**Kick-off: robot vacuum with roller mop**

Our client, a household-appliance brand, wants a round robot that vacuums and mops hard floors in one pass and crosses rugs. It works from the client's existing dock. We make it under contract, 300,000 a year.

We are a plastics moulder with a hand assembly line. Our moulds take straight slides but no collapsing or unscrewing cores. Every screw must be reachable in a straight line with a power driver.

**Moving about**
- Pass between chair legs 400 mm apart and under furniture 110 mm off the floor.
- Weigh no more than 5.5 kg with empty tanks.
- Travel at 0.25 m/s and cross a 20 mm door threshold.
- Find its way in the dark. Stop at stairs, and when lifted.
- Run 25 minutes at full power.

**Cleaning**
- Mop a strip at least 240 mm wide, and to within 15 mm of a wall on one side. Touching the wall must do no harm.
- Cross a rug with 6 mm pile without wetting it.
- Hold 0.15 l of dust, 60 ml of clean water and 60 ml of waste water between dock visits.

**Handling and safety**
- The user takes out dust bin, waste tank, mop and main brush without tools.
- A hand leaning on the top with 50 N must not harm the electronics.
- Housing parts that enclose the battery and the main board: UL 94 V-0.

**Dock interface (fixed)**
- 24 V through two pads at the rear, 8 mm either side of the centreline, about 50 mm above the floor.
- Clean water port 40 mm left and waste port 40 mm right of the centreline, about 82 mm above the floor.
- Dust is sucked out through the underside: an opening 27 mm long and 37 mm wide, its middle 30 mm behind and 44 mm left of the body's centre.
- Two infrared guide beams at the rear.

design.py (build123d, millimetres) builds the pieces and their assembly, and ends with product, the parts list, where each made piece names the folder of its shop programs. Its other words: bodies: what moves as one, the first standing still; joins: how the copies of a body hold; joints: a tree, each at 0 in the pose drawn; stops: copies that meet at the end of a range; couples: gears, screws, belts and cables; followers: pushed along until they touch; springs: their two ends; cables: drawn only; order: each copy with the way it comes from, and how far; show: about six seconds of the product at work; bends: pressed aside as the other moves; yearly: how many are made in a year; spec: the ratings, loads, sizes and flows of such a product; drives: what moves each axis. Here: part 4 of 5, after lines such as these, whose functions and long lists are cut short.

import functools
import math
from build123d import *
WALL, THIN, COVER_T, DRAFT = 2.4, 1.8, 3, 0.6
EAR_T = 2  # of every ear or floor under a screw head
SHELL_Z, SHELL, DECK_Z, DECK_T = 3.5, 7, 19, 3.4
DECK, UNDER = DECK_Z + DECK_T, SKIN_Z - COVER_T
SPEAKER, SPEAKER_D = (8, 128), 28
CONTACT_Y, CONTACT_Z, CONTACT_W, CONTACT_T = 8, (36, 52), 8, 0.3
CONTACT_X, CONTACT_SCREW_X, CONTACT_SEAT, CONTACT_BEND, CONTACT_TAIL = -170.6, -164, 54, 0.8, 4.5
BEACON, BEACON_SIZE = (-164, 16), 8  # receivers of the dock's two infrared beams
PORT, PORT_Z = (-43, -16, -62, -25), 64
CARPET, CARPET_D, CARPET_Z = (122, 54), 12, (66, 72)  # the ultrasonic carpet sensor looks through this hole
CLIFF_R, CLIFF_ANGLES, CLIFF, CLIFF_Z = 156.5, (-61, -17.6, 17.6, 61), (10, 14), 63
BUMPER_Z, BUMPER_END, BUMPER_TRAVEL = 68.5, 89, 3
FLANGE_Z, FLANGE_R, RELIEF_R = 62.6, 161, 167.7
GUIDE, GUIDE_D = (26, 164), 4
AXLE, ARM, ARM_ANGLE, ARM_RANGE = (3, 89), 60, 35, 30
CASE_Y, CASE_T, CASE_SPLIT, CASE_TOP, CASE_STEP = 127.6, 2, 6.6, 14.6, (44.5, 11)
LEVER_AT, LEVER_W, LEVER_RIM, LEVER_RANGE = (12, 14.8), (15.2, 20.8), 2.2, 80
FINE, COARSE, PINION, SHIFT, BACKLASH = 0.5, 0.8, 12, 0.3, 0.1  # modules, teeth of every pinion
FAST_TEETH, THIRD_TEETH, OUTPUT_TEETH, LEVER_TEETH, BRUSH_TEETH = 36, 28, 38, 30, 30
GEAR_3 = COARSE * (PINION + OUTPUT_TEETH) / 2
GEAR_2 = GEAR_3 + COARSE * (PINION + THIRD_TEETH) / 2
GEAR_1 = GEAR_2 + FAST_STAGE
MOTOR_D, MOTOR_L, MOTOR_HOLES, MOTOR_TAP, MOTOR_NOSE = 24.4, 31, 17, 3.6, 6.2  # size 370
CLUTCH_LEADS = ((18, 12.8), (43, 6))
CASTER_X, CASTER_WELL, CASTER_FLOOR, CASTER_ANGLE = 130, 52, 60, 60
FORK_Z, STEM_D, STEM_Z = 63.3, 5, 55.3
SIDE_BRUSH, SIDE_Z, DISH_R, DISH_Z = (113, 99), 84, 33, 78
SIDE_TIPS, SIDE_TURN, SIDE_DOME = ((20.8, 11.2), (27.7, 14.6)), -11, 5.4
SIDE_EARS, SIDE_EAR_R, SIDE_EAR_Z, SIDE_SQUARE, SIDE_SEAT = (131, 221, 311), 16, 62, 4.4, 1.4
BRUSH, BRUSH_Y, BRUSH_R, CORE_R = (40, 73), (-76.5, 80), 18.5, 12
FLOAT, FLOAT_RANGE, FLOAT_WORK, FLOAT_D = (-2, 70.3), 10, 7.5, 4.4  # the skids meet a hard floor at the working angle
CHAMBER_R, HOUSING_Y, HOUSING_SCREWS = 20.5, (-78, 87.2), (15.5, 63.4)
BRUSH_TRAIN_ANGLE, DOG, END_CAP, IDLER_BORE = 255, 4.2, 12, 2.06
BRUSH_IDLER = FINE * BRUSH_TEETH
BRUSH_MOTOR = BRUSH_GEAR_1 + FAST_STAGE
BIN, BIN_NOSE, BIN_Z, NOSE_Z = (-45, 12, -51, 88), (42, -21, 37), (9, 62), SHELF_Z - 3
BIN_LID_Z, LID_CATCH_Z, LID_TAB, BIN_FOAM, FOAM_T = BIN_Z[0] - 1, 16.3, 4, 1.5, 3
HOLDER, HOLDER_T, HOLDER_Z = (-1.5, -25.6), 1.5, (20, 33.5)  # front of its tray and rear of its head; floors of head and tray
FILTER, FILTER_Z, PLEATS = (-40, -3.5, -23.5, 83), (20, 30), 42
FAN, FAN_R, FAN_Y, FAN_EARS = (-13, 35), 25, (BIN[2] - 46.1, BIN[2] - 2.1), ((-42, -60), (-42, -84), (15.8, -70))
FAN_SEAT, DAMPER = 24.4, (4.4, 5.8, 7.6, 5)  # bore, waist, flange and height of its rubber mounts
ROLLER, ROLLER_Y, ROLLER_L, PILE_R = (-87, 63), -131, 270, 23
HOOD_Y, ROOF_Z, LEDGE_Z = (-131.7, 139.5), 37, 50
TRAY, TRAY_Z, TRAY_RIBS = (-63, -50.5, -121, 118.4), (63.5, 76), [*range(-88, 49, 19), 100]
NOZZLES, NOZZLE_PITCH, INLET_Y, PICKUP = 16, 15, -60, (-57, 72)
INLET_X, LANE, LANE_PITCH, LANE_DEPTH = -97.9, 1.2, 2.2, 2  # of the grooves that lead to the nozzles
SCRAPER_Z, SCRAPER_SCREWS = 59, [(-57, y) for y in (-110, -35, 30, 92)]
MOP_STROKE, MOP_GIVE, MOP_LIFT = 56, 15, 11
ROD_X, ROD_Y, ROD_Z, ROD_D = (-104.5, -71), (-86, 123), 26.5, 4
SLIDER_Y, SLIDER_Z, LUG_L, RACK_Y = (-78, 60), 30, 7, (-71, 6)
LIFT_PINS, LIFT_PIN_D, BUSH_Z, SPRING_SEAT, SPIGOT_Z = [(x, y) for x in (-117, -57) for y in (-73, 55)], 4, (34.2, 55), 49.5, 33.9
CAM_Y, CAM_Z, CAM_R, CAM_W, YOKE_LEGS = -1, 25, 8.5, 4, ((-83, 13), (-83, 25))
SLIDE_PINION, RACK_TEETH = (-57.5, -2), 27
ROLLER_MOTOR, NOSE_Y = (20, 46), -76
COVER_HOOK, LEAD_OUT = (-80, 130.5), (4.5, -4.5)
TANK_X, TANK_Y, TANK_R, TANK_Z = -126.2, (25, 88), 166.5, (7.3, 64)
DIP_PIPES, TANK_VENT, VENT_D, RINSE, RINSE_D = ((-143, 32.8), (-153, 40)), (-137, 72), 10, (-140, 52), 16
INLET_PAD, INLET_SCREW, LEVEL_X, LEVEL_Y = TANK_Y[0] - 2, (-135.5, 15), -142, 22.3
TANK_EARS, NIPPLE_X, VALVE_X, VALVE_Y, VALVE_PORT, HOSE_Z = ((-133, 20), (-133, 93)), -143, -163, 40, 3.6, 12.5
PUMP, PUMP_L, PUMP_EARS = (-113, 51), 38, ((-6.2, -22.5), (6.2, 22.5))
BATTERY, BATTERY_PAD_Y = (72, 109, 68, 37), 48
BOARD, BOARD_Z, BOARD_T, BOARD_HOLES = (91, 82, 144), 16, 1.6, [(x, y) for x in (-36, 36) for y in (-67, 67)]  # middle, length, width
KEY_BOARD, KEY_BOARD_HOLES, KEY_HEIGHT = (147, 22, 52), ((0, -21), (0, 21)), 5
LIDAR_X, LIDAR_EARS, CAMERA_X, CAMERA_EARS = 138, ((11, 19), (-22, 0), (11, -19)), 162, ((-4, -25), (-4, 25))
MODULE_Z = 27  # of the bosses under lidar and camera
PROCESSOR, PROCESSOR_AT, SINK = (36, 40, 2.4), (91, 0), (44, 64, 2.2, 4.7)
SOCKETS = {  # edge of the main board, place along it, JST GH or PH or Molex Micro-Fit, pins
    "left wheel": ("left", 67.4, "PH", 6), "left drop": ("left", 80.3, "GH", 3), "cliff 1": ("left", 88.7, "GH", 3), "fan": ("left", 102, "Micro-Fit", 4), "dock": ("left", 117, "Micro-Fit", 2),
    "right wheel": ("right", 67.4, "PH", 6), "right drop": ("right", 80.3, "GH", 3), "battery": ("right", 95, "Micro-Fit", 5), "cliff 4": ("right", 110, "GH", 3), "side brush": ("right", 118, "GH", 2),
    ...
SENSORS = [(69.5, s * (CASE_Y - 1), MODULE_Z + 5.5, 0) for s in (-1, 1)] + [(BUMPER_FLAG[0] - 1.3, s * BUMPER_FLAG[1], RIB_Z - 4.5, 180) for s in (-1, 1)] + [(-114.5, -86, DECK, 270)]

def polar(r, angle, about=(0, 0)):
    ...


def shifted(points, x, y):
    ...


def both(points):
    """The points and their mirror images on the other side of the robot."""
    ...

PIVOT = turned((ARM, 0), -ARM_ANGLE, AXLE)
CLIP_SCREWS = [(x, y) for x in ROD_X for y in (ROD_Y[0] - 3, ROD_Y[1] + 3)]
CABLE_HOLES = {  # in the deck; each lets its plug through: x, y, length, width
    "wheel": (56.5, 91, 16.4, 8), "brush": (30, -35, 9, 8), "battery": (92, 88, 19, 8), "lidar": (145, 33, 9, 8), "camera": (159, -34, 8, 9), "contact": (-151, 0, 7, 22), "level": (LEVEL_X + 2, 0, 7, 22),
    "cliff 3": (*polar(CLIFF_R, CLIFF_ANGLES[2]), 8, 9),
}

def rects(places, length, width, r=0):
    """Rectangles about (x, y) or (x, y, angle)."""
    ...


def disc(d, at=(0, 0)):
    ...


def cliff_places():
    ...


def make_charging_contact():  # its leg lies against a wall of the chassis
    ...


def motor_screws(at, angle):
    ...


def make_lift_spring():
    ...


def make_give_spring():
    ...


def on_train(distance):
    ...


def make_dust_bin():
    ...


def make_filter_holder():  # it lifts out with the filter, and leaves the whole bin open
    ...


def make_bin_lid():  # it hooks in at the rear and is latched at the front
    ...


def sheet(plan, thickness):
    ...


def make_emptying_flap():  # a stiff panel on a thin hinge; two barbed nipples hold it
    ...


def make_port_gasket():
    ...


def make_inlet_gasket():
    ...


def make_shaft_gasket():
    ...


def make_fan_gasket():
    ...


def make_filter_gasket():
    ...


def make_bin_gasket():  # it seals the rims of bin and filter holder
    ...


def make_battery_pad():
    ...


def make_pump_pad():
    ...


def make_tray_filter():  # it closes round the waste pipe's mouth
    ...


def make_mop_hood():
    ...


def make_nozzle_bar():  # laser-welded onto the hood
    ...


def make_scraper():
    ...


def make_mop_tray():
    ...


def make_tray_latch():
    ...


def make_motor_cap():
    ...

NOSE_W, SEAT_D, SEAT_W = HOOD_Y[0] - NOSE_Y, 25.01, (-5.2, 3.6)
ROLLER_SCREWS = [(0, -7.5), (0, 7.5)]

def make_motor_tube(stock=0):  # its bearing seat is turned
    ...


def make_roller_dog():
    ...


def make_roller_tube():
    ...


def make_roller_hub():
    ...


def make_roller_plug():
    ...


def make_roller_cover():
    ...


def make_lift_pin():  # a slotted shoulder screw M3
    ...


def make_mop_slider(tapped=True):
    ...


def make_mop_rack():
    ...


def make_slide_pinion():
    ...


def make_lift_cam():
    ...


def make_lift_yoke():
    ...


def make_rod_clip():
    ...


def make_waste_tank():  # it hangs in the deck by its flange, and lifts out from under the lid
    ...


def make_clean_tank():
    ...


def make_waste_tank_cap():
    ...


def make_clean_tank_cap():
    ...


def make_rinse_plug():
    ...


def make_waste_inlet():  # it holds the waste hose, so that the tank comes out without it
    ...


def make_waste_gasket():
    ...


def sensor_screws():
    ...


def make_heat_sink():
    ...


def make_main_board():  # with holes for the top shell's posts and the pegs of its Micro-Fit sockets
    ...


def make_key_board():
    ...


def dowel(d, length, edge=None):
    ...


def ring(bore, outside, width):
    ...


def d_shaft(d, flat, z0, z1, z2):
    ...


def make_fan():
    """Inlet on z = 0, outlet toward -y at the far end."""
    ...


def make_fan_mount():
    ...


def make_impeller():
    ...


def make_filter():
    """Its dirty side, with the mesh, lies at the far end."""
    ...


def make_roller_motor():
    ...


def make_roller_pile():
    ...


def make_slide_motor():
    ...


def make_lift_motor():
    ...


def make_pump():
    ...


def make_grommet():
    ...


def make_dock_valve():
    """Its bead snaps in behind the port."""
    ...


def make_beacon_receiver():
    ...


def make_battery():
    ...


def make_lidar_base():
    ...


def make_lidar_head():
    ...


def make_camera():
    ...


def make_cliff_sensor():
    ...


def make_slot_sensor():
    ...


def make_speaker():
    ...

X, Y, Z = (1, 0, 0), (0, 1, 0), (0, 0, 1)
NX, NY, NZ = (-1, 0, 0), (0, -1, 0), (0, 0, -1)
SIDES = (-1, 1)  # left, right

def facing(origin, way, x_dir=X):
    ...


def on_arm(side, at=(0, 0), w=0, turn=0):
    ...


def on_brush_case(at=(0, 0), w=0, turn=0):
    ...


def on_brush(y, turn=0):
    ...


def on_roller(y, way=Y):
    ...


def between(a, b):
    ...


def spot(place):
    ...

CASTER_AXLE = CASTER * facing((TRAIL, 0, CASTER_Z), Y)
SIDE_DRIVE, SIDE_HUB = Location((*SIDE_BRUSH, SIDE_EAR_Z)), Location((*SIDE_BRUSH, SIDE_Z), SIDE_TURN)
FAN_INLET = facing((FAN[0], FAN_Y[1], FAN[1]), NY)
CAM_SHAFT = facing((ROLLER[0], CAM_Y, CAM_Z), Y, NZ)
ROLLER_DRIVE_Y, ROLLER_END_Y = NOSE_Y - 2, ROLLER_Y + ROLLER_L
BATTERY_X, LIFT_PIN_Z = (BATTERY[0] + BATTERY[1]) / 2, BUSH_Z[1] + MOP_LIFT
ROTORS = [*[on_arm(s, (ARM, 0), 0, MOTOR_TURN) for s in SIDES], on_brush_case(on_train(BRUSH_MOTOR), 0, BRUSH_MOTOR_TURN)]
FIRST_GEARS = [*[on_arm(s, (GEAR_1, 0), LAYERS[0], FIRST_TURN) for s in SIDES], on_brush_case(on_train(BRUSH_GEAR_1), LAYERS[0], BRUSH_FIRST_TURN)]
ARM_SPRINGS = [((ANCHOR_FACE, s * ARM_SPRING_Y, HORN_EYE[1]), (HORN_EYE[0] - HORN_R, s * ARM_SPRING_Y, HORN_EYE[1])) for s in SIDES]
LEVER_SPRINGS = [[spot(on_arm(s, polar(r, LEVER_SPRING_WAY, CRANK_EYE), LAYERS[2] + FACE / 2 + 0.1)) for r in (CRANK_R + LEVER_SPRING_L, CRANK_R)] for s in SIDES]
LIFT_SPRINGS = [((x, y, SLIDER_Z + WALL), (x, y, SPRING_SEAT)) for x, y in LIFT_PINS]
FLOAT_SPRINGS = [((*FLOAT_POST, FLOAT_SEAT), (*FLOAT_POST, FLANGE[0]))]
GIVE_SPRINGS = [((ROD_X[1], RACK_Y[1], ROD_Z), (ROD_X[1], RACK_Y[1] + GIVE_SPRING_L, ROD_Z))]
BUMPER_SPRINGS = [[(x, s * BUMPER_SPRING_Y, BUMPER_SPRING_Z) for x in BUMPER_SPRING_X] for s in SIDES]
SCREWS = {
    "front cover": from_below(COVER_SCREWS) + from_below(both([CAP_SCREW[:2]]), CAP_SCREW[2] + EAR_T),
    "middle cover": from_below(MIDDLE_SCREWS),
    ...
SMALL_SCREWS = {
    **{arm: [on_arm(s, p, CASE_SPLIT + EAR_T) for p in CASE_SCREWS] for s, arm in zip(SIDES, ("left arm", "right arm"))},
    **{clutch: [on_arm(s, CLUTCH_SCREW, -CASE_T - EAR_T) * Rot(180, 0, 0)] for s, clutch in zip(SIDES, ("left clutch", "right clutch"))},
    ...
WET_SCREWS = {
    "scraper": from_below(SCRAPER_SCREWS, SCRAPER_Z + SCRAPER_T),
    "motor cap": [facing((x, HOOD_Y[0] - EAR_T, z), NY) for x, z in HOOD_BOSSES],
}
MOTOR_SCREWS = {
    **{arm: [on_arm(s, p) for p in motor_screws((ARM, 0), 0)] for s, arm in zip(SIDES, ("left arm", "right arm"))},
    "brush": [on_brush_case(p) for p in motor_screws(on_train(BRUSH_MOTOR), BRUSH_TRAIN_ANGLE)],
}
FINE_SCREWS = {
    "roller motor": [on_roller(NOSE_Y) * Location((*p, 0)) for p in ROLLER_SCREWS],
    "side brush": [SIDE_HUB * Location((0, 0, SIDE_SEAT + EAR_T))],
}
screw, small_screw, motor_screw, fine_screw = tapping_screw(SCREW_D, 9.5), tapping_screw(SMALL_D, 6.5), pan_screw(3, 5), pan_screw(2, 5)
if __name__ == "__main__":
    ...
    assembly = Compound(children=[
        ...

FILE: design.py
        Location((0, 0, NOSE_Z)) * make_inlet_gasket(),  # Inlet gasket-1

        Location() * make_dust_bin(),  # Dust bin-1
        Location() * make_bin_lid(),  # Bin lid-1
        Location((0, 0, BIN_Z[1])) * make_emptying_flap(),  # Emptying flap-1
        Location((0, 0, PORT_Z - FOAM_T)) * make_port_gasket(),  # Port gasket-1
        Location((0, 0, BIN_LID_Z)) * make_bin_gasket(),  # Bin gasket-1
        Location() * make_filter_holder(),  # Filter holder-1
        Location((0, 0, HOLDER_Z[0])) * make_shaft_gasket(),  # Shaft gasket-1
        Location((0, 0, FILTER_Z[0])) * make_filter(),  # Filter-1
        Location((0, 0, FILTER_Z[1])) * make_filter_gasket(),  # Filter gasket-1
        FAN_INLET * make_fan(),  # Fan-1
        FAN_INLET * make_impeller(),  # Impeller-1
        *[Location((*p, FAN_SEAT)) * make_fan_mount() for p in FAN_EARS],  # Fan mount
        *[Location((*p, FAN_SEAT + DAMPER[3] - 0.2)) * ring(2.7, 6, 0.5) for p in FAN_EARS],  # Fan washer
        FAN_INLET * Location((0, 0, -FOAM_T)) * make_fan_gasket(),  # Fan gasket-1

        *[facing((x, ROD_Y[0], ROD_Z), Y) * dowel(ROD_D, ROD_Y[1] - ROD_Y[0]) for x in ROD_X],  # Guide rod
        *[Location((x, y, ROD_Z + ROD_D / 2), 180 * (y > 0)) * make_rod_clip() for x, y in CLIP_SCREWS],  # Rod clip
        Location() * make_mop_rack(),  # Mop rack-1
        Location() * make_mop_slider(),  # Mop slider-1
        between(*GIVE_SPRINGS[0]) * make_give_spring(),  # Give spring-1
        Location((*SLIDE_PINION, 0)) * make_slide_motor(),  # Slide motor-1
        Location((*SLIDE_PINION, 0), 180) * d_shaft(3, 2.5, 12.1, SLIDER_Z - 5.8, SLIDER_Z - 0.4),  # Slide motor shaft-1
        Location((*SLIDE_PINION, SLIDER_Z - 5.8), 180) * make_slide_pinion(),  # Slide pinion-1
        Location((ROLLER[0], CAM_Y - 1, CAM_Z)) * make_lift_motor(),  # Lift motor-1
        CAM_SHAFT * d_shaft(3, 2.5, -9.9, 0, CAM_W),  # Lift motor shaft-1
        CAM_SHAFT * make_lift_cam(),  # Lift cam-1
        Location() * make_lift_yoke(),  # Lift yoke-1
        *[facing((*p, LIFT_PIN_Z), NZ) * make_lift_pin() for p in LIFT_PINS],  # Lift pin
        *[between(*ends) * make_lift_spring() for ends in LIFT_SPRINGS],  # Lift spring
        Location() * make_mop_hood(),  # Mop hood-1
        Location((0, 0, ROOF_Z)) * make_nozzle_bar(),  # Nozzle bar-1
        Location((0, 0, SCRAPER_Z)) * make_scraper(),  # Scraper-1
        Location() * make_mop_tray(),  # Mop tray-1
        Location() * make_tray_latch(),  # Tray latch-1
        Location((*PICKUP, TRAY_Z[1] - 6)) * make_tray_filter(),  # Tray filter-1
        on_roller(HOOD_Y[0], NY) * make_motor_cap(),  # Motor cap-1
        on_roller(HOOD_Y[0], NY) * Location((*LEAD_OUT, SEAT_W[1])) * make_grommet(),  # Grommet-1
        on_roller(HOOD_Y[0], NY) * make_motor_tube(),  # Motor tube-1
        on_roller(ROLLER_DRIVE_Y) * make_roller_motor(),  # Roller motor-1
        on_roller(ROLLER_DRIVE_Y) * d_shaft(4, 3.5, -11.9, 7, 16),  # Roller motor shaft-1
        on_roller(NOSE_Y) * ring(4, 8, 3),  # Lip seal-1
        on_roller(ROLLER_DRIVE_Y + 7) * make_roller_dog(),  # Roller dog-1
        on_roller(HOOD_Y[0] + 1.2) * ring(25, 28, 4),  # Bearing 6705 inner-1
        on_roller(HOOD_Y[0] + 1.2) * ring(28.4, 32, 4),  # Bearing 6705 outer-1
        on_roller(ROLLER_Y) * make_roller_tube(),  # Roller tube-1
        on_roller(ROLLER_Y) * make_roller_pile(),  # Roller pile-1
        on_roller(ROLLER_DRIVE_Y + 8) * make_roller_hub(),  # Roller hub-1
        on_roller(ROLLER_END_Y - 7) * make_roller_plug(),  # Roller plug-1
        on_roller(HOOD_Y[1]) * make_roller_cover(),  # Roller cover-1

        Location() * make_clean_tank(),  # Clean tank-1
        Location() * make_waste_tank(),  # Waste tank-1
        Location() * make_clean_tank_cap(),  # Clean tank cap-1
        Location() * make_waste_tank_cap(),  # Waste tank cap-1
        *[facing((VALVE_X, s * VALVE_Y, HOSE_Z), NX, Y) * make_dock_valve() for s in SIDES],  # Dock valve
        *[Location((*p, TANK_Z[0] + THIN)) * sheet(disc(VENT_D + 4), 0.3) for p in both([TANK_VENT])],  # Vent membrane
        Location((*RINSE, TANK_Z[0])) * make_rinse_plug(),  # Rinse plug-1
        Location() * make_waste_inlet(),  # Waste inlet-1
        facing((NIPPLE_X, INLET_PAD - 1.2, HOSE_Z), Y) * make_waste_gasket(),  # Waste gasket-1
        *[Location((LEVEL_X, s * LEVEL_Y, TANK_Z[1] - 4), (s * DRAFT, 0, 0)) * facing((0, 0, -18), (0, s, 0)) * sheet(rects([(0, 0)], 10, 35), 1.6) for s in SIDES],  # Level sensor
        *[Location((*p, 0)) * make_pump() for p in both([PUMP])],  # Pump
        *[Location((*p, DECK_Z - 1.5)) * make_pump_pad() for p in both([PUMP])],  # Pump pad

        Location((BATTERY_X, 0, DECK)) * make_battery(),  # Battery-1
        *[Location((BATTERY_X, s * BATTERY_PAD_Y, DECK + BATTERY[3])) * make_battery_pad() for s in SIDES],  # Battery pad
        facing((BOARD[0], 0, BOARD_Z), NZ) * make_main_board(),  # Main board-1
        facing((*PROCESSOR_AT, BOARD_Z - BOARD_T), NZ) * sheet(rects([(0, 0)], *PROCESSOR[:2]), PROCESSOR[2]),  # Processor module-1
        facing((*PROCESSOR_AT, BOARD_Z - BOARD_T - PROCESSOR[2]), NZ) * make_heat_sink(),  # Heat sink-1
        facing((KEY_BOARD[0], 0, BOARD_Z), NZ) * make_key_board(),  # Key board-1
        *[facing((CONTACT_X, s * CONTACT_Y, CONTACT_SEAT + CONTACT_T), NZ) * make_charging_contact() for s in SIDES],  # Charging contact
        *[Location((*p, DECK_Z)) * make_beacon_receiver() for p in both([BEACON])],  # Beacon receiver
        Location((*CARPET, CARPET_Z[0] - 1)) * sheet(disc(CARPET_D - 2), 7),  # Carpet sensor-1
        Location((LIDAR_X, 0, MODULE_Z)) * make_lidar_base(),  # Lidar base-1
        Location((LIDAR_X, 0, MODULE_Z)) * make_lidar_head(),  # Lidar head-1
        Location((CAMERA_X, 0, MODULE_Z)) * make_camera(),  # Camera-1
        *[Location((x, y, CLIFF_Z), turn) * make_cliff_sensor() for x, y, turn in cliff_places()],  # Cliff sensor
        *[Location((x, y, z), turn) * make_slot_sensor() for x, y, z, turn in SENSORS],  # Slot sensor
        facing((*SPEAKER, DECK_Z), NZ) * make_speaker(),  # Speaker-1

        *[place * screw for places in SCREWS.values() for place in places],  # Screw
        *[place * small_screw for places in SMALL_SCREWS.values() for place in places],  # Small screw
        *[place * small_screw for places in WET_SCREWS.values() for place in places],  # Stainless screw
        *[place * motor_screw for places in MOTOR_SCREWS.values() for place in places],  # Motor screw
        *[place * fine_screw for places in FINE_SCREWS.values() for place in places],  # Fine screw
    ])


# Wiring
BOARD_EDGES = {"rear": (BOARD[0] - BOARD[1] / 2, None), "front": (BOARD[0] + BOARD[1] / 2, None), "left": (None, -BOARD[2] / 2), "right": (None, BOARD[2] / 2)}
KEY_SOCKET_X, ENCODER_Y, LEAD_Z, LOW_LANE, HIGH_LANE = 145, 93.2, 12.2, 8.5, 16.6
BEND, LOOP_BEND = 3.2, 3.5  # radius in diameters: of any lead, and of the clean hose's rolling loop
LOOP_X, LOOP_Y, LOOP_Z = (PUMP[0] + 1, -80), -129, HOSE_Z + 1  # that loop passes the mop sensor's boss, then rises over the wall's lug and the magnet's boss


def plug(name, aside=0):
    """Where a cable enters its socket."""
    edge, along, _, _ = SOCKETS[name]
    return (*[along + aside if v is None else v for v in BOARD_EDGES[edge]], LEAD_Z)


def deep_plug(name, aside=0):
    """The crimps of a Micro-Fit plug lie inside its socket."""
    x, y, z = plug(name, aside)
    return x, y - math.copysign(4, y), z - 1


def lead(d, *corners, finish="black rubber", bend=BEND):
    """Straight runs with a bend of so many diameters at each corner; a corner is (x, y, z), or (x, y, z, body) where it moves."""
    points, owners = [Vector(c[:3]) for c in corners], [c[3] if len(c) > 3 else "frame" for c in corners]
    ways = [(b - a).normalized() for a, b in zip(points, points[1:])]
    through = [(owners[0], points[0], ways[0])]
    for owner, point, before, after in zip(owners[1:], points[1:], ways, ways[1:]):
        reach = bend * d * math.tan(math.radians(before.get_angle(after)) / 2)
        through += [(owner, point - before * reach, before), (owner, point + after * reach, after)][: 1 + (reach > 0.01)]
    through.append((owners[-1], points[-1], ways[-1]))
    return {"d": d, "finish": finish, "through": [[owner, [round(v, 2) for v in point], [round(v, 3) for v in way]] for owner, point, way in through]}


def pair(d, *corners):
    """A red and a black wire side by side."""
    return [lead(d, *[(*[v + way * d / 2 for v in c[:3]], *c[3:]) for c in corners], finish=colour) for way, colour in ((1, "red rubber"), (-1, "black rubber"))]


def dropped(start, socket):
    """From a part on the underside straight through the deck, and on to its socket."""
    return start, (*start[:2], LEAD_Z), plug(socket)


def over_fan(y):
    """The low lane between fan and top shell."""
    return (-42, y, LOW_LANE), (14, y, LOW_LANE)


def looped(start, far, socket):
    """From the front cover to the board, with a loop that lets the cover be laid aside."""
    x, y, z = start
    return start, (x, y, z - 7.5), (*far, z - 7.5), (*far, DECK + 7.6), (x, y, DECK + 7.6), (x, y, LEAD_Z), plug(socket)


def clutch_lead(side, arm, aside, colour):
    """Along its groove in the gear case, then beside the motor to the encoder's board."""
    start, turn = shifted(CLUTCH_LEADS, 0, aside)
    board, w = polar(10.5, 160 - 6 * aside, (ARM, 0)), ENCODER_Y - CASE_Y
    return lead(1, *[(*spot(on_arm(side, at, depth)), arm) for at, depth in ((start, 0.45 - CASE_T), (turn, 0.45 - CASE_T), (turn, w), (board, w))], finish=colour)


def hose(*corners, bend=BEND):
    """Silicone hose 2.5 x 4, stretched over its nipples."""
    return lead(4, *corners, finish="clear", bend=bend)


PUMP_NEAR, PUMP_FAR = PUMP[1] - PUMP_L / 2 - 7, PUMP[1] + PUMP_L / 2 + 7
CLIFF_PLUGS = [(x, y, CLIFF_Z - EAR_T - 1.5) for x, y, _ in cliff_places()]
CLIFF_LOOPS = [polar(159, -47), (116, CLIFF_PLUGS[1][1]), (116, CLIFF_PLUGS[2][1]), polar(159, 47)]  # behind the lidar's field
REAR_SPLICE = (-131, 9, HIGH_LANE)
BRUSH_MOTOR_AT, LEAD_AT = polar(BRUSH_MOTOR, BRUSH_TRAIN_ANGLE, BRUSH), shifted([LEAD_OUT], *ROLLER)[0]
CABLES = [
    *[lead(3, (*polar(10.5, -95, PIVOT)[:1], s * ENCODER_Y, PIVOT[1] - 10.5, f"{side} arm"), (58, s * ENCODER_Y, LEAD_Z), plug(f"{side} wheel")) for s, side in zip(SIDES, ("left", "right"))],
    *[clutch_lead(s, f"{side} arm", aside, colour) for s, side in zip(SIDES, ("left", "right")) for aside, colour in ((0.6, "red rubber"), (-0.6, "black rubber"))],
    *[lead(1.8, *looped(start, far, f"cliff {k}")) for k, (start, far) in enumerate(zip(CLIFF_PLUGS, CLIFF_LOOPS), 1)],
    lead(1.4, (*CARPET, CARPET_Z[0] - 1), (*CARPET, 55), (CLIFF_PLUGS[2][0], CLIFF_PLUGS[2][1] + 2.4, 55), (CLIFF_PLUGS[2][0], CLIFF_PLUGS[2][1] + 2.4, CLIFF_PLUGS[2][2])),
    *[lead(1.4, *dropped(sensor[:3], socket)) for sensor, socket in zip(SENSORS, ("left drop", "right drop", "left bumper", "right bumper"))],

    *pair(1.2, *dropped((*SIDE_BRUSH, SIDE_EAR_Z - 26), "side brush")),
    *pair(1.5, (BRUSH_MOTOR_AT[0], HOUSING_Y[0] + MOTOR_L, BRUSH_MOTOR_AT[1] + 6, "brush float"), (BRUSH_MOTOR_AT[0], -37, BRUSH_MOTOR_AT[1] + 6, "brush float"), (*CABLE_HOLES["brush"][:2], LEAD_Z), plug("main brush")),
    # AWG 18 carries the battery's current on two contacts each way, and the fan's on one; thermistor and fan signals have thin wires
    *[
        lead(d, (x, BATTERY[2], 42), (x, CABLE_HOLES["battery"][1], 42), (x, CABLE_HOLES["battery"][1], LEAD_Z), deep_plug("battery", 3 * k), finish=f"{colour} rubber")
        for k, (d, colour) in enumerate(((1.2, "white"), (2.1, "black"), (2.1, "black"), (2.1, "red"), (2.1, "red")), -2) for x in [CABLE_HOLES["battery"][0] + 2.3 * k]
    ],
    *[
        lead(d, (FAN[0] + 16.8, a - 82, HIGH_LANE), (28 + a, a - 82, HIGH_LANE), (46 + a, a - 103, HIGH_LANE), (SOCKETS["fan"][1] - a, a - 103, HIGH_LANE), deep_plug("fan", -a), finish=f"{colour} rubber")
        for d, a, colour in ((2.1, 2.4, "red"), (2.1, 0, "black"), (1.8, -2.4, "white"))
    ],
    *pair(1.6, (CABLE_HOLES["lidar"][0], 17.5, 33), (*CABLE_HOLES["lidar"][:2], 33), (*CABLE_HOLES["lidar"][:2], LEAD_Z), plug("lidar")),
    *pair(1.6, (CABLE_HOLES["camera"][0], -21, 33), (*CABLE_HOLES["camera"][:2], 33), (*CABLE_HOLES["camera"][:2], LEAD_Z), plug("camera")),
    *pair(1.4, plug("keys"), (KEY_SOCKET_X, 0, LEAD_Z)),
    *pair(1.1, (SPEAKER[0] + 12.7, SPEAKER[1] - 6, 14), (36, 110, 14), (36, SOCKETS["speaker"][1], LEAD_Z), plug("speaker")),
    *[
        lead(
            2.4, (CONTACT_SCREW_X + 3.6, s * CONTACT_Y, CONTACT_SEAT + 1.5), (CABLE_HOLES["contact"][0], s * CONTACT_Y, CONTACT_SEAT + 1.5), (CABLE_HOLES["contact"][0], s * CONTACT_Y, LOW_LANE), (-100 + 1.5 * s, s * CONTACT_Y, LOW_LANE),
            (-100 + 1.5 * s, -70 + 1.5 * s, LOW_LANE), (8, -70 + 1.5 * s, LOW_LANE), (22 + 2 * s, -72 + 1.5 * s, LEAD_Z), (40 + 2 * s, -110 + 1.5 * s, LEAD_Z), (64, -110 + 1.5 * s, HIGH_LANE), (SOCKETS["dock"][1] - 1.5 * s, -110 + 1.5 * s, HIGH_LANE), deep_plug("dock", -1.5 * s),
            finish=colour,
        )
        for s, colour in zip(SIDES, ("black rubber", "red rubber"))
    ],
    *pair(1.1, (SLIDE_PINION[0] - 5, SLIDE_PINION[1] - 33, 10.5), (SLIDE_PINION[0] - 5, -56, 10.5), *over_fan(-56), (30, -43, LEAD_Z), plug("mop slide", 2.5)),
    *pair(1.1, (PUMP[0] + 9, -66, 11.5), (-70, -59, 11.5), *over_fan(-59), (31, -46, LEAD_Z), plug("mop slide")),
    lead(1.4, SENSORS[-1][:3], (*SENSORS[-1][:2], 17), (-96, -78, 16.5), (-70, -62, LEAD_Z), *over_fan(-62), (32, -49, LEAD_Z), plug("mop slide", -2.5)),
    *pair(
        1.1, (LEAD_AT[0], ROLLER_DRIVE_Y - ROLLER_MOTOR[1], LEAD_AT[1], "mop lift"), (LEAD_AT[0], -145, LEAD_AT[1], "mop lift"), (LEAD_AT[0], -145, 11, "mop lift"), (-66, -65, 11.5), *over_fan(-65), (30, -58, LEAD_Z), plug("roller"),
    ),
    *pair(1.1, (ROLLER[0] + 4, -30, CAM_Z - 5, "mop give"), (ROLLER[0] + 4, -30, 13.5, "mop give"), (-70, -16, 12, "mop give"), (-70, 62, LOW_LANE), (-48, 95.5, LOW_LANE), (23, 95.5, LOW_LANE), (25, 48.5, LEAD_Z), plug("mop lift", -1.3)),
    *pair(1.1, (PUMP[0] + 9, 66, LOW_LANE), (-99.9, 66, LOW_LANE), (-99.9, 102, LOW_LANE), (30, 102, LOW_LANE), (30, 51.5, LEAD_Z), plug("mop lift", 1.3)),
    *[lead(1.1, (BEACON[0] + BEACON_SIZE / 2, s * 14, HIGH_LANE), (-144, s * 12, HIGH_LANE), (-138, 4 + s * 4, HIGH_LANE), REAR_SPLICE) for s in SIDES],
    *[lead(1.1, (LEVEL_X, s * (LEVEL_Y + 0.8), TANK_Z[1] - 4.5), (LEVEL_X, s * (LEVEL_Y + 0.8), TANK_Z[1]), (LEVEL_X + 2, s * 3, TANK_Z[1]), (LEVEL_X + 2, s * 3, HIGH_LANE), REAR_SPLICE) for s in SIDES],
    lead(1.8, REAR_SPLICE, (-124, 11.5, LOW_LANE), (-96.8, 11.5, LOW_LANE), (-96.8, 99, LOW_LANE), (20, 99, LOW_LANE), (27, 86, HIGH_LANE), (27, 45, HIGH_LANE), plug("rear sensors")),
    *[hose((NIPPLE_X, start, HOSE_Z), (NIPPLE_X, y, HOSE_Z), (PUMP[0], y, HOSE_Z), (PUMP[0], s * PUMP_NEAR, HOSE_Z)) for s, start, y in ((-1, 7 - TANK_Y[0], -4.6), (1, INLET_PAD - 10.2, -0.4))],
    # the loops of both hoses and of the mop's leads roll along as the mop slides out
    hose(
        (PUMP[0], -PUMP_FAR, HOSE_Z), (PUMP[0], sensor_screws()[-1][1], HOSE_Z - 0.6), *[(x, LOOP_Y, LOOP_Z) for x in LOOP_X],
        (INLET_X, INLET_Y, HOSE_Z, "mop lift"), (INLET_X, INLET_Y, ROOF_Z - 10, "mop lift"), bend=LOOP_BEND,
    ),
    hose((*PICKUP, LEDGE_Z - 8, "mop lift"), (*PICKUP, HOSE_Z, "mop lift"), (-88, 102, HOSE_Z), (PUMP[0], 102, HOSE_Z), (PUMP[0], PUMP_FAR, HOSE_Z)),
]


# Product
BLACK, WHITE, BLUE, GREY, DARK = "#17181a plastic", "#dcdbda plastic", "#1f56b5 plastic", "#a3a7a6 plastic", "#5a5a5c rubber"
NATURAL, FOAM = "#e8e4d8 plastic", "black foam"
MADE = [
    ("PC-ABS V0", BLACK, ["Chassis", "Top shell", "Front cover"]),
    ("PC-ABS", BLACK, ["Middle cover", "Rear panel", "Long retainer", "Short retainer", "Brush housing", "Brush guard", "Brush end cap", "Brush plug", "Bin lid", "Filter holder", "Caster fork", "Wheel hub"]),
    ("PC-ABS", BLACK, ["Mop hood", "Clean tank cap", "Waste tank cap", "Clean tank", "Waste tank", "Waste inlet"]),
    ("PC-ABS V0", WHITE, ["Rear wall", "Bumper", "Lid"]),
    ("PC-ABS", GREY, ["Nozzle bar", "Mop tray", "Motor cap", "Roller tube", "Roller hub", "Roller plug", "Roller cover"]),
    ("PC-ABS", BLUE, ["Brush core", "Tray latch"]),
    ("PC", "clear", ["Dust bin"]),
    ("PC", "#101012 plastic", ["Camera window"]),
    ("PA6-GF30", BLACK, ["Left gear case", "Right gear case", "Left gear cover", "Right gear cover", "Left pivot cap", "Right pivot cap", "Left lever", "Right lever", "Brush gear case", "Brush gear cover", "Lift yoke", "Rod clip"]),
    ("zinc", "zinc", ["Mop slider", "Lever shaft", "Motor tube"]),
    ("sintered steel", "steel", ["Third gear", "Output gear", "Lever gear"]),
    ("sintered bronze", "bronze", ["Brush idler"]),
    ("aluminium 6063-T6", "aluminium", ["Heat sink"]),
    ("acetal (POM)", NATURAL, ["Motor pinion", "First gear", "Second gear", "Brush gear", "Roller dog", "Mop rack", "Slide pinion", "Lift cam"]),
    ("acetal (POM)", BLACK, ["Caster wheel", "Rear support"]),
    ("TPU", DARK, ["Tyre"]),
    ("TPU", BLUE, ["Left lever rim", "Right lever rim", "Side brush"]),
    ("TPE", BLACK, ["Brush blades"]),
    ("silicone", WHITE, ["Keypad"]),
    ("silicone", "black rubber", ["Emptying flap", "Rinse plug"]),
    ("rubber EPDM", "black rubber", ["Guard lip", "Throat bellows", "Waste gasket"]),
    ("foam", FOAM, ["Port gasket", "Inlet gasket", "Shaft gasket", "Bin gasket", "Filter gasket", "Fan gasket", "Battery pad", "Pump pad", "Tray filter"]),
    ("cold-heading steel C10C", "steel", ["Axle"]),
    ("cold-heading steel C10C", "zinc steel", ["Caster stem"]),
    ("stainless steel 304", "stainless steel", ["Lift pin", "Scraper", "Lift spring", "Give spring"]),
    ("spring steel", "steel", ["Suspension spring", "Lever spring", "Bumper spring", "Float spring"]),
    ("phosphor bronze", "nickel", ["Charging contact"]),
    ("FR4", "green", ["Main board", "Key board"]),
]


def tapped(d, pitch, places, z0, z1):
    return [{"male": False, "d": d, "pitch": pitch, "from": [*p, z0], "to": [*p, z1]} for p in places]


def unit(name, finish, grams, threads=None):
    return {"bought": name, "finish": finish, "grams": grams, **({"threads": threads} if threads else {})}


WHEEL_MOTOR, BRUSH_DC_MOTOR = "DC motor 370, 14.4 V 8 W, 6000 rpm, with Hall encoder", "DC motor 370, 14.4 V 15 W, 10000 rpm"
SIDE_MOTOR, ROLLER_GEARMOTOR = "DC motor with 50:1 spur gears, 14.4 V 2 W, 180 rpm", "DC motor 20 mm with 40:1 planetary gears, 14.4 V 8 W, 200 rpm, knurled D-shaft"
SLIDE_MOTOR, LIFT_MOTOR = "DC motor with 200:1 worm gears, 14.4 V 1.5 W, 50 rpm, knurled D-shaft", "DC motor N20 with self-locking 300:1 gears and end switches for 180 degrees, 14.4 V 1.5 W, 30 rpm, knurled D-shaft"
BLOWER, LIDAR = "suction fan with brushless motor and driver, 14.4 V 100 W", "time-of-flight lidar with its scan motor, 5 V 1.5 W"
CLUTCH, THIN_BEARING = "electromagnetic wrap-spring clutch 13 mm, normally open, 0.8 N m, 14.4 V 2 W", "sealed stainless ball bearing 6705, 25 x 32 x 4"
MOTOR_THREADS = tapped(3, 0.5, motor_screws((0, 0), 0), -CASE_T, -CASE_T - MOTOR_TAP)
BOUGHT = {
    "Screw": {"bought": "TAPPING 2.9x9.5", "finish": "blackened steel"},
    "Small screw": {"bought": "TAPPING 2.2x6.5", "finish": "blackened steel"},
    "Stainless screw": {"bought": "TAPPING 2.2x6.5 A2", "finish": "stainless steel"},
    "Fan washer": {"bought": "ISO7089 M2.5"},
    "Motor screw": {"bought": "ISO7045 M3x5 with locking patch"},
    "Fine screw": {"bought": "ISO7045 M2x5 A2 with locking patch", "finish": "stainless steel"},
    "Short pin": {"bought": "ISO2338 2x12"},
    "Middle pin": {"bought": "ISO2338 2x14"},
    "Thick pin": {"bought": "ISO2338 3x18"},
    "Caster pin": unit("knurled steel pin 2 x 30", "steel", 0.7),
    "Magnet": {"bought": "MAGNET 6x3"},
    **{f"Bearing 686 {race}": {"bought": "BEARING 686"} for race in ("inner", "outer")},
    **{f"Bearing 684 {race}": unit("sealed stainless ball bearing 684, 4 x 9 x 4", "stainless steel", 0.5) for race in ("inner", "outer")},
    "Bearing 6705 inner": unit(THIN_BEARING, "stainless steel", 3),
    "Bearing 6705 outer": unit(THIN_BEARING, "stainless steel", 4),
    "Gear bush": {**unit("oil-impregnated sintered bronze bush 3 x 5 x 10", "bronze", 0.8), "material": "sintered bronze"},
    "Guide rod": unit("ground stainless shaft 4 x 209", "stainless steel", 20.6),
    "Wheel motor": unit(WHEEL_MOTOR, "zinc steel", 62, MOTOR_THREADS),
    "Wheel motor shaft": unit(WHEEL_MOTOR, "steel", 1),
    "Brush motor": unit(BRUSH_DC_MOTOR, "zinc steel", 59, MOTOR_THREADS),
    "Brush motor shaft": unit(BRUSH_DC_MOTOR, "steel", 1),
    "Side motor": unit(SIDE_MOTOR, BLACK, 42),
    "Side motor shaft": unit(SIDE_MOTOR, "steel", 7, tapped(2, 0.4, [(0, 0)], SIDE_Z - SIDE_EAR_Z + SIDE_SEAT, SIDE_Z - SIDE_EAR_Z + SIDE_SEAT - 4)),
    "Roller motor": unit(ROLLER_GEARMOTOR, "zinc steel", 62, tapped(2, 0.4, ROLLER_SCREWS, 0, -4.2)),
    "Roller motor shaft": unit(ROLLER_GEARMOTOR, "steel", 2.6),
    "Slide motor": unit(SLIDE_MOTOR, "zinc steel", 19),
    "Slide motor shaft": unit(SLIDE_MOTOR, "steel", 1),
    "Lift motor": unit(LIFT_MOTOR, "zinc steel", 12),
    "Lift motor shaft": unit(LIFT_MOTOR, "steel", 1),
    "Fan": unit(BLOWER, BLACK, 165),
    "Impeller": unit(BLOWER, "aluminium", 25),
    "Lidar base": unit(LIDAR, BLACK, 28),
    "Lidar head": unit(LIDAR, BLACK, 22),
    "Clutch field": unit(CLUTCH, "zinc steel", 10),
    "Clutch sleeve": unit(CLUTCH, "steel", 1.7),
    "Clutch shaft": unit(CLUTCH, "steel", 2.2),
    "Tolerance ring": unit("tolerance ring 6 x 7.5 x 3.6, slips at 0.75 N m", "stainless steel", 0.2),  # spares clutch and gears if a lever is blocked
    "Lip seal": {**unit("shaft lip seal 4 x 8 x 3", "black rubber", 0.3), "material": "rubber NBR"},
    "Tuft": {**unit("nylon bristle tuft 3 x 46", "#2a2a2c plastic", 0.4), "material": "PA6", "flexible": True},
    "Bristle strip": {**unit("nylon bristle strip 8 high", "#8c8b84 plastic", 5), "material": "PA6", "flexible": True},
    "Roller pile": {**unit("microfibre pile sleeve 46 x 270", "#c9c9c7 felt", 45), "material": "felt"},
    "Filter": unit("pleated filter E11 behind a mesh, 106 x 36 x 10", WHITE, 16),
    "Fan mount": {**unit("anti-vibration grommet 4.4 x 5.8 x 5", "black rubber", 0.2), "material": "silicone"},
    "Pump": unit("diaphragm water pump 14.4 V 2 W, 150 mL/min", WHITE, 32),
    "Dock valve": {**unit("cross-slit valve 4 mm", "black rubber", 0.3), "material": "silicone"},  # shut until the dock's probe opens it
    "Vent membrane": unit("self-adhesive vent membrane 14 mm", WHITE, 0.1),
    "Grommet": {**unit("rubber grommet 2.7 x 4.6", "#a3a7a6 rubber", 0.1), "material": "rubber NBR"},
    "Battery": unit("lithium-ion battery, 8 cells 4S2P, 14.4 V 6400 mAh with protection and thermistor", "#2f6fb0 plastic", 425),
    "Processor module": unit("processor module with radio, 5 V 3 W", BLACK, 9),
    "Camera": unit("colour camera module with line lasers and headlight, 5 V 1 W", BLACK, 18),
    "Cliff sensor": unit("infrared reflex sensor 3.3 V", "#2c2d30 plastic", 2),
    "Slot sensor": unit("slotted optical switch 3.3 V", BLACK, 1),
    "Beacon receiver": unit("infrared receiver module 38 kHz, 3.3 V", BLACK, 1),
    "Level sensor": unit("self-adhesive capacitive level sensor 3.3 V", BLACK, 1),
    "Carpet sensor": unit("ultrasonic carpet sensor 300 kHz with its driver, 3.3 V", BLACK, 2),
    "Speaker": unit("speaker 28 mm, 8 ohm 2 W", BLACK, 9),
}


def one(*names):
    return [f"{name}-1" for name in names]


def many(name, *numbers):
    return [f"{name}-{n}" for n in numbers]


def screws_of(use, table=SMALL_SCREWS, name="Small screw"):
    before = sum(len(table[key]) for key in list(table)[:list(table).index(use)])
    return many(name, *range(before + 1, before + len(table[use]) + 1))


def hinge(name, on, at, axis, **more):
    return {"name": name, "type": "hinge", "on": on, "moves": name, "at": list(at), "axis": list(axis), **more}


def slide(name, on, at, axis, span, **more):
    return {"name": name, "type": "slide", "on": on, "moves": name, "at": list(at), "axis": list(axis), "range": span, **more}


def stop(joint, at, *pair):
    return {"joint": joint, "at": at, "between": one(*pair)}


def mesh(follows, drive, ratio, *pair):
    return {"follows": follows, "drive": drive, "ratio": ratio, "between": list(pair)}


def put(copies, way=None, travel=30, **more):
    return {"put": [copies] if isinstance(copies, str) else copies, **({"from": list(way), "travel": travel} if way else {}), **more}


def group(name, *steps):
    return {"group": name, "steps": list(steps)}


bodies, joins, joints, stops, couples, springs, drives, wheel_steps = {"frame": one("Chassis")}, [], [], [], [], [], [], []

for n, (s, side) in enumerate(zip(SIDES, ("left", "right")), 1):
    own = lambda name: f"{name}-{n}"
    handed = lambda name: f"{side.title()} {name}-1"
    arm, case, out, back = f"{side} arm", handed("gear case"), (0, s, 0), (0, -s, 0)
    inner, outer = many("Bearing 686 inner", 2 * n - 1, 2 * n), many("Bearing 686 outer", 2 * n - 1, 2 * n)
    pins = [own("Short pin"), own("Middle pin"), own("Thick pin")]
    bodies.update({
        arm: [case, handed("gear cover"), own("Wheel motor"), own("Clutch field"), own("Lever spring"), *pins, *outer, *screws_of(arm), *screws_of(f"{side} clutch"), *screws_of(arm, MOTOR_SCREWS, "Motor screw")],
        f"{side} wheel": [own("Axle"), own("Wheel hub"), own("Tyre"), own("Output gear"), *inner],
        f"{side} third gear": [own("Third gear"), own("Gear bush")],
        f"{side} second gear": [own("Second gear")],
        f"{side} first gear": [own("First gear")],
        f"{side} rotor": [own("Wheel motor shaft"), own("Motor pinion")],
        f"{side} lever gear": [own("Lever gear"), own("Tolerance ring"), own("Clutch sleeve")],
        f"{side} lever": [own("Lever shaft"), own("Clutch shaft"), handed("lever"), handed("lever rim")],
    })
    joins += [[pin, handed("gear cover"), "press"] for pin in pins]
    joins += [[part, case, "press"] for part in pins + outer] + [[part, own("Axle"), "press"] for part in (own("Wheel hub"), own("Output gear"))]
    joins += [[own("Tyre"), own("Wheel hub"), "overmould"], [handed("lever rim"), handed("lever"), "overmould"], [own("Motor pinion"), own("Wheel motor shaft"), "press"], [own("Gear bush"), own("Third gear"), "press"]]
    joins += [[own("Tolerance ring"), own(name), "press"] for name in ("Lever gear", "Clutch sleeve")] + [[handed("lever"), own("Lever shaft"), "glue"]]
    joints.append(hinge(arm, "frame", spot(on_arm(s, (ARM, 0))), NY, range=[0, ARM_RANGE], holds_by="load"))
    train = (("wheel", (0, 0)), ("third gear", (GEAR_3, 0)), ("second gear", (GEAR_2, 0)), ("first gear", (GEAR_1, 0)), ("rotor", (ARM, 0)), ("lever gear", LEVER_AT))
    joints += [hinge(f"{side} {name}", arm, spot(on_arm(s, at)), NY) for name, at in train]
    joints.append(hinge(f"{side} lever", arm, spot(on_arm(s, LEVER_AT)), NY, range=[0, LEVER_RANGE], holds_by="load"))
    stops += [{"joint": arm, "at": at, "between": [part, "Chassis-1"]} for at, part in ((0, case), (ARM_RANGE, handed("gear cover")))]
    stops += [{"joint": f"{side} lever", "at": at, "between": [own("Lever shaft"), handed("gear cover")]} for at in (0, LEVER_RANGE)]
    couples += [
        mesh(f"{side} third gear", f"{side} wheel", -OUTPUT_TEETH / PINION, own("Third gear"), own("Output gear")),
        mesh(f"{side} second gear", f"{side} third gear", -THIRD_TEETH / PINION, own("Second gear"), own("Third gear")),
        mesh(f"{side} first gear", f"{side} second gear", -FAST_TEETH / PINION, own("First gear"), own("Second gear")),
        mesh(f"{side} rotor", f"{side} first gear", -FAST_TEETH / PINION, own("Motor pinion"), own("First gear")),
        mesh(f"{side} lever gear", f"{side} third gear", -PINION / LEVER_TEETH, own("Lever gear"), own("Third gear")),
    ]
    springs += [
        {"copy": own("Suspension spring"), "from": ["frame", ARM_SPRINGS[n - 1][0]], "to": [arm, ARM_SPRINGS[n - 1][1]]},
        {"copy": own("Lever spring"), "from": [arm, LEVER_SPRINGS[n - 1][0]], "to": [f"{side} lever", LEVER_SPRINGS[n - 1][1]]},
        {"copy": own("Bumper spring"), "from": ["frame", BUMPER_SPRINGS[n - 1][0]], "to": ["bumper", BUMPER_SPRINGS[n - 1][1]]},
    ]
    drives.append({"joint": f"{side} wheel", "by": [own("Wheel motor"), own("Wheel motor shaft")], "rated": 0.4, "peak": 1.1, "speed": 480})
    wheel_steps += [
        group(f"{side} wheel", put(own("Wheel hub")), put(own("Tyre"), in_place="poured")),
        group(f"{side} lever", put(handed("lever")), put(handed("lever rim"), in_place="poured")),
        group(f"{side} third gear", put(own("Third gear")), put(own("Gear bush"), out, 15)),
        group(
            arm, put(case), put([inner[0], outer[0]], out, 20), put([inner[1], outer[1]], back, 25),
            put([own("Clutch field"), own("Clutch sleeve"), own("Clutch shaft")], back, 40), put(screws_of(f"{side} clutch"), back, 35), put(own("Axle"), out, 40), put(f"@{side} wheel", back, 40), put(pins, out, 20),
            put([own("Wheel motor"), own("Wheel motor shaft")], back, 45), put(screws_of(arm, MOTOR_SCREWS, "Motor screw"), out, 15), put(own("Motor pinion"), out, 15),
            put(own("Output gear"), out, 20), put(own("First gear"), out, 20), put(own("Second gear"), out, 20), put(own("Tolerance ring"), out, 20), put(own("Lever gear"), out, 20), put(f"@{side} third gear", out, 20),
            put(own("Lever shaft"), out, 25), put([own("Lever spring"), own("Suspension spring")], out, 15), put(handed("gear cover"), out, 25), put(screws_of(arm), out, 15), put(f"@{side} lever", out, 15),
        ),
        put(f"@{arm}", Z, 80), put(handed("pivot cap"), Z, 50),
    ]

bodies.update({
    "bumper": [*one("Bumper", "Camera window", "Long retainer", "Short retainer"), *screws_of("retainers")],
    "caster": one("Caster fork", "Caster stem", "Caster pin"),
    "caster wheel": one("Caster wheel"),
    "side brush": [*one("Side motor shaft", "Side brush"), *many("Tuft", 1, 2), *screws_of("side brush", FINE_SCREWS, "Fine screw")],
    "brush float": [
        *one("Brush housing", "Brush guard", "Guard lip", "Brush gear case", "Brush gear cover", "Brush motor", "Brush end cap", "Bearing 684 outer", "Throat bellows"), "Bearing 686 outer-5",
        *many("Short pin", 3, 4), *screws_of("brush cover"), *screws_of("brush case"), *screws_of("brush", MOTOR_SCREWS, "Motor screw"),
    ],
    "main brush": [*one("Brush gear", "Brush core", "Brush blades", "Brush plug", "Bearing 684 inner"), "Bearing 686 inner-5", *many("Bristle strip", 1, 2)],
    "brush idler": one("Brush idler"),
    "brush first gear": ["First gear-3"],
    "brush rotor": ["Brush motor shaft-1", "Motor pinion-3"],
    "fan": one("Impeller"),
    "lidar": one("Lidar head"),
    "slide pinion": one("Slide motor shaft", "Slide pinion"),
    "mop slide": one("Mop rack", "Give spring"),
    "mop give": [*one("Mop slider", "Lift motor"), *many("Lift pin", 1, 2, 3, 4), *many("Lift spring", 1, 2, 3, 4), *screws_of("lift motor")],
    "lift cam": one("Lift motor shaft", "Lift cam"),
    "mop lift": [
        *one("Mop hood", "Nozzle bar", "Scraper", "Mop tray", "Tray latch", "Lift yoke", "Motor cap", "Grommet", "Motor tube", "Roller motor", "Lip seal", "Bearing 6705 inner", "Roller cover"), "Bearing 684 inner-2",
        "Tray filter-1", *screws_of("yoke"), *screws_of("scraper", WET_SCREWS, "Stainless screw"), *screws_of("motor cap", WET_SCREWS, "Stainless screw"), *screws_of("roller motor", FINE_SCREWS, "Fine screw"),
    ],
    "roller": [*one("Roller motor shaft", "Roller dog", "Roller tube", "Roller pile", "Roller hub", "Roller plug", "Bearing 6705 outer"), "Bearing 684 outer-2"],
})
JOINS = {
    "press": [
        ("Keypad", "Top shell"), ("Caster stem", "Caster fork"), ("Caster pin", "Caster fork"), ("Emptying flap", "Dust bin"), ("Rinse plug", "Waste tank cap"),
        ("Bearing 684 inner", "Brush plug"), ("Bearing 684 outer", "Brush end cap"), ("Slide pinion", "Slide motor shaft"), ("Lift cam", "Lift motor shaft"),
        ("Lip seal", "Motor tube"), ("Grommet", "Motor cap"), ("Bearing 6705 inner", "Motor tube"), ("Roller dog", "Roller motor shaft"),
    ],
    "glue": [
        ("Camera window", "Bumper"), ("Throat bellows", "Brush housing"), ("Port gasket", "Middle cover"), ("Fan gasket", "Fan"), ("Filter gasket", "Filter"), ("Bin gasket", "Bin lid"),
        ("Guard lip", "Brush guard"), ("Inlet gasket", "Dust bin"), ("Shaft gasket", "Filter holder"), ("Waste gasket", "Waste inlet"), ("Carpet sensor", "Front cover"),
        ("Tray latch", "Mop tray"), ("Tray filter", "Mop tray"), ("Motor tube", "Motor cap"),
        ("Roller pile", "Roller tube"), ("Roller hub", "Roller tube"), ("Roller plug", "Roller tube"), ("Heat sink", "Processor module"), ("Speaker", "Chassis"), ("Brush plug", "Brush core"),
    ],
    "solder": [("Processor module", "Main board")],
    "weld": [("Clean tank cap", "Clean tank"), ("Waste tank cap", "Waste tank"), ("Nozzle bar", "Mop hood")],
    "snap": [("Brush guard", "Brush housing"), ("Bin lid", "Dust bin"), ("Dust bin", "Chassis"), ("Mop tray", "Mop hood"), ("Tray latch", "Mop hood"), ("Roller cover", "Mop hood")],
    "overmould": [("Brush blades", "Brush core")],
}
joins += [[*one(*pair), kind] for kind, pairs in JOINS.items() for pair in pairs]
joins += [[f"Magnet-{k}", "Top shell-1" if k <= 4 else "Lid-1", "glue"] for k in range(1, 9)] + [[*many("Magnet", k, k + 4), "magnet"] for k in range(1, 5)]
for k, cap in enumerate(one("Clean tank cap", "Waste tank cap"), 1):
    joins += [[f"Dock valve-{k}", cap, "press"], [f"Vent membrane-{k}", cap, "glue"], [f"Tuft-{k}", "Side brush-1", "glue"], [f"Bristle strip-{k}", "Brush core-1", "glue"], [f"Battery pad-{k}", "Battery-1", "glue"]]
    joins += [*[[f"{name}-{k}", "Chassis-1", "glue"] for name in ("Pump pad", "Level sensor", "Beacon receiver")], *[[f"Short pin-{k + 2}", half, "press"] for half in one("Brush gear case", "Brush gear cover")]]
joins += [["Bearing 686 outer-5", "Brush gear case-1", "press"], ["Bearing 686 inner-5", "Brush gear-1", "press"], ["Motor pinion-3", "Brush motor shaft-1", "press"]]
joins += [["Bearing 684 outer-2", "Roller plug-1", "press"], ["Bearing 684 inner-2", "Roller cover-1", "press"]]

joints += [
    slide("bumper", "frame", (*GUIDE, FLANGE_Z), X, [-BUMPER_TRAVEL, 0]),
    hinge("caster", "frame", (CASTER_X, 0, FORK_Z), Z, holds_by="load"),
    hinge("caster wheel", "caster", spot(CASTER_AXLE), (*polar(1, CASTER_ANGLE + 90), 0)),
    hinge("side brush", "frame", spot(SIDE_HUB), Z),
    hinge("brush float", "frame", (FLOAT[0], 0, FLOAT[1]), NY, range=[0, FLOAT_RANGE], holds_by="load"),
    hinge("main brush", "brush float", spot(on_brush(0)), NY),
    hinge("brush idler", "brush float", spot(on_brush_case(on_train(BRUSH_IDLER))), NY),
    hinge("brush first gear", "brush float", spot(FIRST_GEARS[2]), NY),
    hinge("brush rotor", "brush float", spot(ROTORS[2]), NY),
    hinge("fan", "frame", spot(FAN_INLET), NY),
    hinge("lidar", "frame", (LIDAR_X, 0, MODULE_Z), Z),
    hinge("slide pinion", "frame", (*SLIDE_PINION, ROD_Z), Z),
    slide("mop slide", "frame", (ROD_X[1], 0, ROD_Z), Y, [0, MOP_STROKE]),
    slide("mop give", "mop slide", (ROD_X[1], 0, ROD_Z), Y, [-MOP_GIVE, 0], after={"mop slide": MOP_STROKE}),
    hinge("lift cam", "mop give", spot(CAM_SHAFT), Y, range=[0, 180]),
    slide("mop lift", "mop give", (*LIFT_PINS[2], SPRING_SEAT), Z, [0, MOP_LIFT]),
    hinge("roller", "mop lift", spot(on_roller(0)), NY),
]
stops += [
    *[stop("bumper", at, "Bumper", "Chassis") for at in (-BUMPER_TRAVEL, 0)],
    stop("brush float", 0, "Brush housing", "Chassis"), stop("brush float", FLOAT_RANGE, "Brush housing", "Front cover"),
    *[stop("mop slide", at, "Mop slider", "Chassis") for at in (0, MOP_STROKE)],
    *[stop("mop give", at, "Mop slider", "Mop rack") for at in (-MOP_GIVE, 0)],
    stop("mop lift", 0, "Mop hood", "Mop slider"), stop("mop lift", MOP_LIFT, "Mop hood", "Lift pin"),
]
couples += [
    mesh("brush idler", "main brush", -1, "Brush idler-1", "Brush gear-1"),
    mesh("brush first gear", "brush idler", -BRUSH_TEETH / PINION, "First gear-3", "Brush idler-1"),
    mesh("brush rotor", "brush first gear", -FAST_TEETH / PINION, "Motor pinion-3", "First gear-3"),
    mesh("slide pinion", "mop slide", -360 / (math.pi * COARSE * PINION), "Slide pinion-1", "Mop rack-1"),
]
springs += [{"copy": "Give spring-1", "from": ["mop slide", GIVE_SPRINGS[0][0]], "to": ["mop give", GIVE_SPRINGS[0][1]]}]
springs += [{"copy": "Float spring-1", "from": ["frame", FLOAT_SPRINGS[0][0]], "to": ["brush float", FLOAT_SPRINGS[0][1]]}]
springs += [{"copy": f"Lift spring-{k}", "from": ["mop give", a], "to": ["mop lift", b]} for k, (a, b) in enumerate(LIFT_SPRINGS, 1)]
drives += [
    {"joint": "main brush", "by": one("Brush motor", "Brush motor shaft"), "rated": 0.07, "peak": 0.15, "speed": 7200},
    {"joint": "side brush", "by": one("Side motor", "Side motor shaft"), "rated": 0.05, "peak": 0.08, "speed": 1080},
    {"joint": "roller", "by": one("Roller motor", "Roller motor shaft"), "rated": 0.2, "peak": 0.4, "speed": 1200},
    {"joint": "mop slide", "by": one("Slide motor", "Slide motor shaft"), "rated": 20, "peak": 40, "speed": 25},
    {"joint": "lift cam", "by": one("Lift motor", "Lift motor shaft"), "rated": 0.15, "peak": 0.3, "speed": 180},
    {"joint": "fan", "by": one("Fan", "Impeller"), "rated": 0.009, "peak": 0.012, "speed": 480000},
    {"joint": "lidar", "by": one("Lidar base", "Lidar head"), "rated": 0.002, "peak": 0.004, "speed": 2160},
]

order = [
    put("Chassis-1"),
    put(one("Lidar base", "Lidar head"), Z, 70), put([*one("Camera"), *many("Slot sensor", 1, 2, 3, 4, 5), *many("Charging contact", 1, 2)], Z, 70), put(screws_of("modules"), Z, 70), put(screws_of("contacts", SCREWS, "Screw"), Z, 40),
    *[put(f"Level sensor-{k}", path=[[0, s, 0], [0, 0, 60]]) for k, s in enumerate(SIDES, 1)],
    group("fan", put(one("Fan", "Impeller")), put("Fan gasket-1", Y, 10), put(many("Fan mount", 1, 2, 3), Z, 40)), put("@fan", Z, 80), put(many("Fan washer", 1, 2, 3), Z, 60), put(screws_of("fan"), Z, 60),
    put(one("Side motor", "Side motor shaft"), Z, 60), put(screws_of("side motor", SCREWS, "Screw"), Z, 30),
    put([*many("Pump pad", 1, 2), *many("Beacon receiver", 1, 2), "Speaker-1"], NZ, 25), put(many("Pump", 1, 2), NZ, 25), put(one("Slide motor", "Slide motor shaft"), NZ, 35), put(screws_of("pumps"), NZ, 20),
    group("main board", put("Main board-1"), put("Processor module-1", NZ, 10), put("Heat sink-1", NZ, 10)), put("@main board", NZ, 20), put("Key board-1", NZ, 20), put(screws_of("boards"), NZ, 20),
    *[group(f"{water} tank", put(f"{water} tank cap-1"), put(f"Vent membrane-{k}", Z, 55), put(f"Dock valve-{k}", NX, 15), put(f"{water} tank-1", Z, 50)) for k, water in enumerate(("Clean", "Waste"), 1)],
    group("waste inlet", put("Waste inlet-1"), put("Waste gasket-1", Y, 10)), put("@waste inlet", NZ, 25), put("@Clean tank", NZ, 70), put(screws_of("tanks"), NZ, 20),
    group("lift drive", put(one("Lift motor", "Lift motor shaft")), put("Lift cam-1", Y, 10)),
    group("slider", put("Mop slider-1"), put("@lift drive", NZ, 25), put(screws_of("lift motor"), NZ, 15), put("Mop rack-1", NZ, 15), put("Give spring-1", NZ, 15), put(many("Guide rod", 1, 2), Y, 215)),
    put("Slide pinion-1", Z, 65), put("@slider", Z, 70), put(many("Rod clip", 1, 2, 3, 4), Z, 60), put(screws_of("rod clips"), Z, 60),
    group("motor cap", put("Motor cap-1"), put("Grommet-1", Y, 10)),
    group(
        "roller drive", put("Motor tube-1"), put("Lip seal-1", Y, 10), put(one("Roller motor", "Roller motor shaft"), NY, 80), put(screws_of("roller motor", FINE_SCREWS, "Fine screw"), Y, 25),
        put("Roller dog-1", Y, 12), put("@motor cap", NY, 20), put(one("Bearing 6705 inner", "Bearing 6705 outer"), Y, 75),
    ),
    group(
        "hood", put("Mop hood-1"), put("Nozzle bar-1", NZ, 15), put("Scraper-1", Z, 20), put(screws_of("scraper", WET_SCREWS, "Stainless screw"), Z, 25),
        put("@roller drive", NY, 80), put(screws_of("motor cap", WET_SCREWS, "Stainless screw"), NY, 15),
    ),
    put(many("Lift spring", 1, 2, 3, 4), Z, 55), put("@hood", Z, 70), put(many("Lift pin", 1, 2, 3, 4), Z, 60), put("Lift yoke-1", NZ, 30), put(screws_of("yoke"), NZ, 35),
    group("roller", put("Roller tube-1"), put("Roller hub-1", NY, 75), put("Roller pile-1", Y, 275), put("Roller plug-1", Y, 15), put(["Bearing 684 inner-2", "Bearing 684 outer-2"], Y, 10)),
    put("@roller", Y, 320), put("Roller cover-1", Y, 45),
    group("tray", put("Mop tray-1"), put("Tray filter-1", NZ, 15), put("Tray latch-1", Z, 35)), put("@tray", Z, 40),
    put("Battery-1", Z, 65), put(many("Battery pad", 1, 2), Z, 25),
    *wheel_steps, put(screws_of("pivot caps", SCREWS, "Screw"), Z, 40),
    group(
        "brush drive", put("Brush gear case-1"), put(["Bearing 686 inner-5", "Bearing 686 outer-5"], NY, 15), put(many("Short pin", 3, 4), NY, 15), put(one("Brush motor", "Brush motor shaft"), Y, 15),
        put(screws_of("brush", MOTOR_SCREWS, "Motor screw"), NY, 15), put("Motor pinion-3", NY, 15), put("First gear-3", NY, 15), put("Brush idler-1", NY, 15), put("Brush gear-1", NY, 20),
        put("Brush gear cover-1", NY, 15), put(screws_of("brush cover"), NY, 15),
    ),
    group("brush module", put("Brush housing-1"), put("@brush drive", NY, 60), put(screws_of("brush case"), NY, 30), put("Throat bellows-1", NZ, 15)), put("Float spring-1", Z, 30), put("@brush module", Z, 70),
    put("Rear wall-1", NZ, 80),
    put(many("Bumper spring", 1, 2), Z, 60), group("bumper", put("Bumper-1"), put("Camera window-1", X, 15)), put("@bumper", Z, 90),
    put(one("Long retainer", "Short retainer"), Z, 25), put(screws_of("retainers"), Z, 25),
    group("caster", put("Caster fork-1"), put("Caster wheel-1", Z, 25), put("Caster pin-1", (*polar(1, CASTER_ANGLE + 90), 0), 40)),
    group("front cover", put("Front cover-1"), put([*many("Cliff sensor", 1, 2, 3, 4), "Carpet sensor-1"], NZ, 15), put(screws_of("cliff sensors"), NZ, 15), put("@caster", Z, 30), put("Caster stem-1", NZ, 20)),
    put("@front cover", Z, 75), put(screws_of("front cover", SCREWS, "Screw"), Z, 30),
    group("middle cover", put("Middle cover-1"), put("Port gasket-1", NZ, 10)), put("@middle cover", Z, 70), put(screws_of("middle cover", SCREWS, "Screw"), Z, 30),
    group("rear panel", put("Rear panel-1"), put("Rear support-1", Z, 20), put(screws_of("support"), NZ, 15)), put("@rear panel", Z, 30), put(screws_of("rear panel", SCREWS, "Screw"), Z, 30),
    group("side brush", put("Side brush-1"), *[put(tuft, (*polar(1, 90 + SIDE_TURN), 0), 10) for tuft in many("Tuft", 1, 2)]), put("@side brush", Z, 20), put(screws_of("side brush", FINE_SCREWS, "Fine screw"), Z, 15),
    group(
        "main brush", put("Brush core-1"), put("Brush blades-1", in_place="poured"), put(many("Bristle strip", 1, 2), in_place="wound"), put("Brush plug-1", Y, 10),
        put(one("Bearing 684 inner", "Bearing 684 outer"), Y, 10), put("Brush end cap-1", Y, 10),
    ),

    put("@main brush", path=[[0, 4.5, 0], [0, 0, 50]]), group("guard", put("Brush guard-1"), put("Guard lip-1", Z, 10)), put("@guard", Z, 30),
    group("top shell", put("Top shell-1"), put(many("Magnet", 1, 2, 3, 4), NZ, 10), put("Keypad-1", Z, 15)), put("@top shell", NZ, 25), put(screws_of("top shell", SCREWS, "Screw"), NZ, 20),
    # the user takes these out, as they go in
    group("filter", put("Filter-1"), put("Filter gasket-1", Z, 10)), group("filter holder", put("Filter holder-1"), put("Shaft gasket-1", Z, 20), put("@filter", NZ, 30)), group("bin lid", put("Bin lid-1"), put("Bin gasket-1", Z, 15)),
    group("bin", put("Dust bin-1"), put("@filter holder", NZ, 30), put(one("Emptying flap", "Inlet gasket"), Z, 45), put("@bin lid", NZ, 20)), put("@bin", NZ, 70), put("@Waste tank", NZ, 70), put("Rinse plug-1", NZ, 15),
    group("lid", put("Lid-1"), put(many("Magnet", 5, 6, 7, 8), Z, 10)), put("@lid", NZ, 15),
]

CLIMB = LEVER_RANGE - 8  # the wheels drive the levers through the closed clutches, and the count of their encoders halts them short of the stop
CLIMB_TURN = 720 + round(CLIMB * LEVER_TEETH / OUTPUT_TEETH)
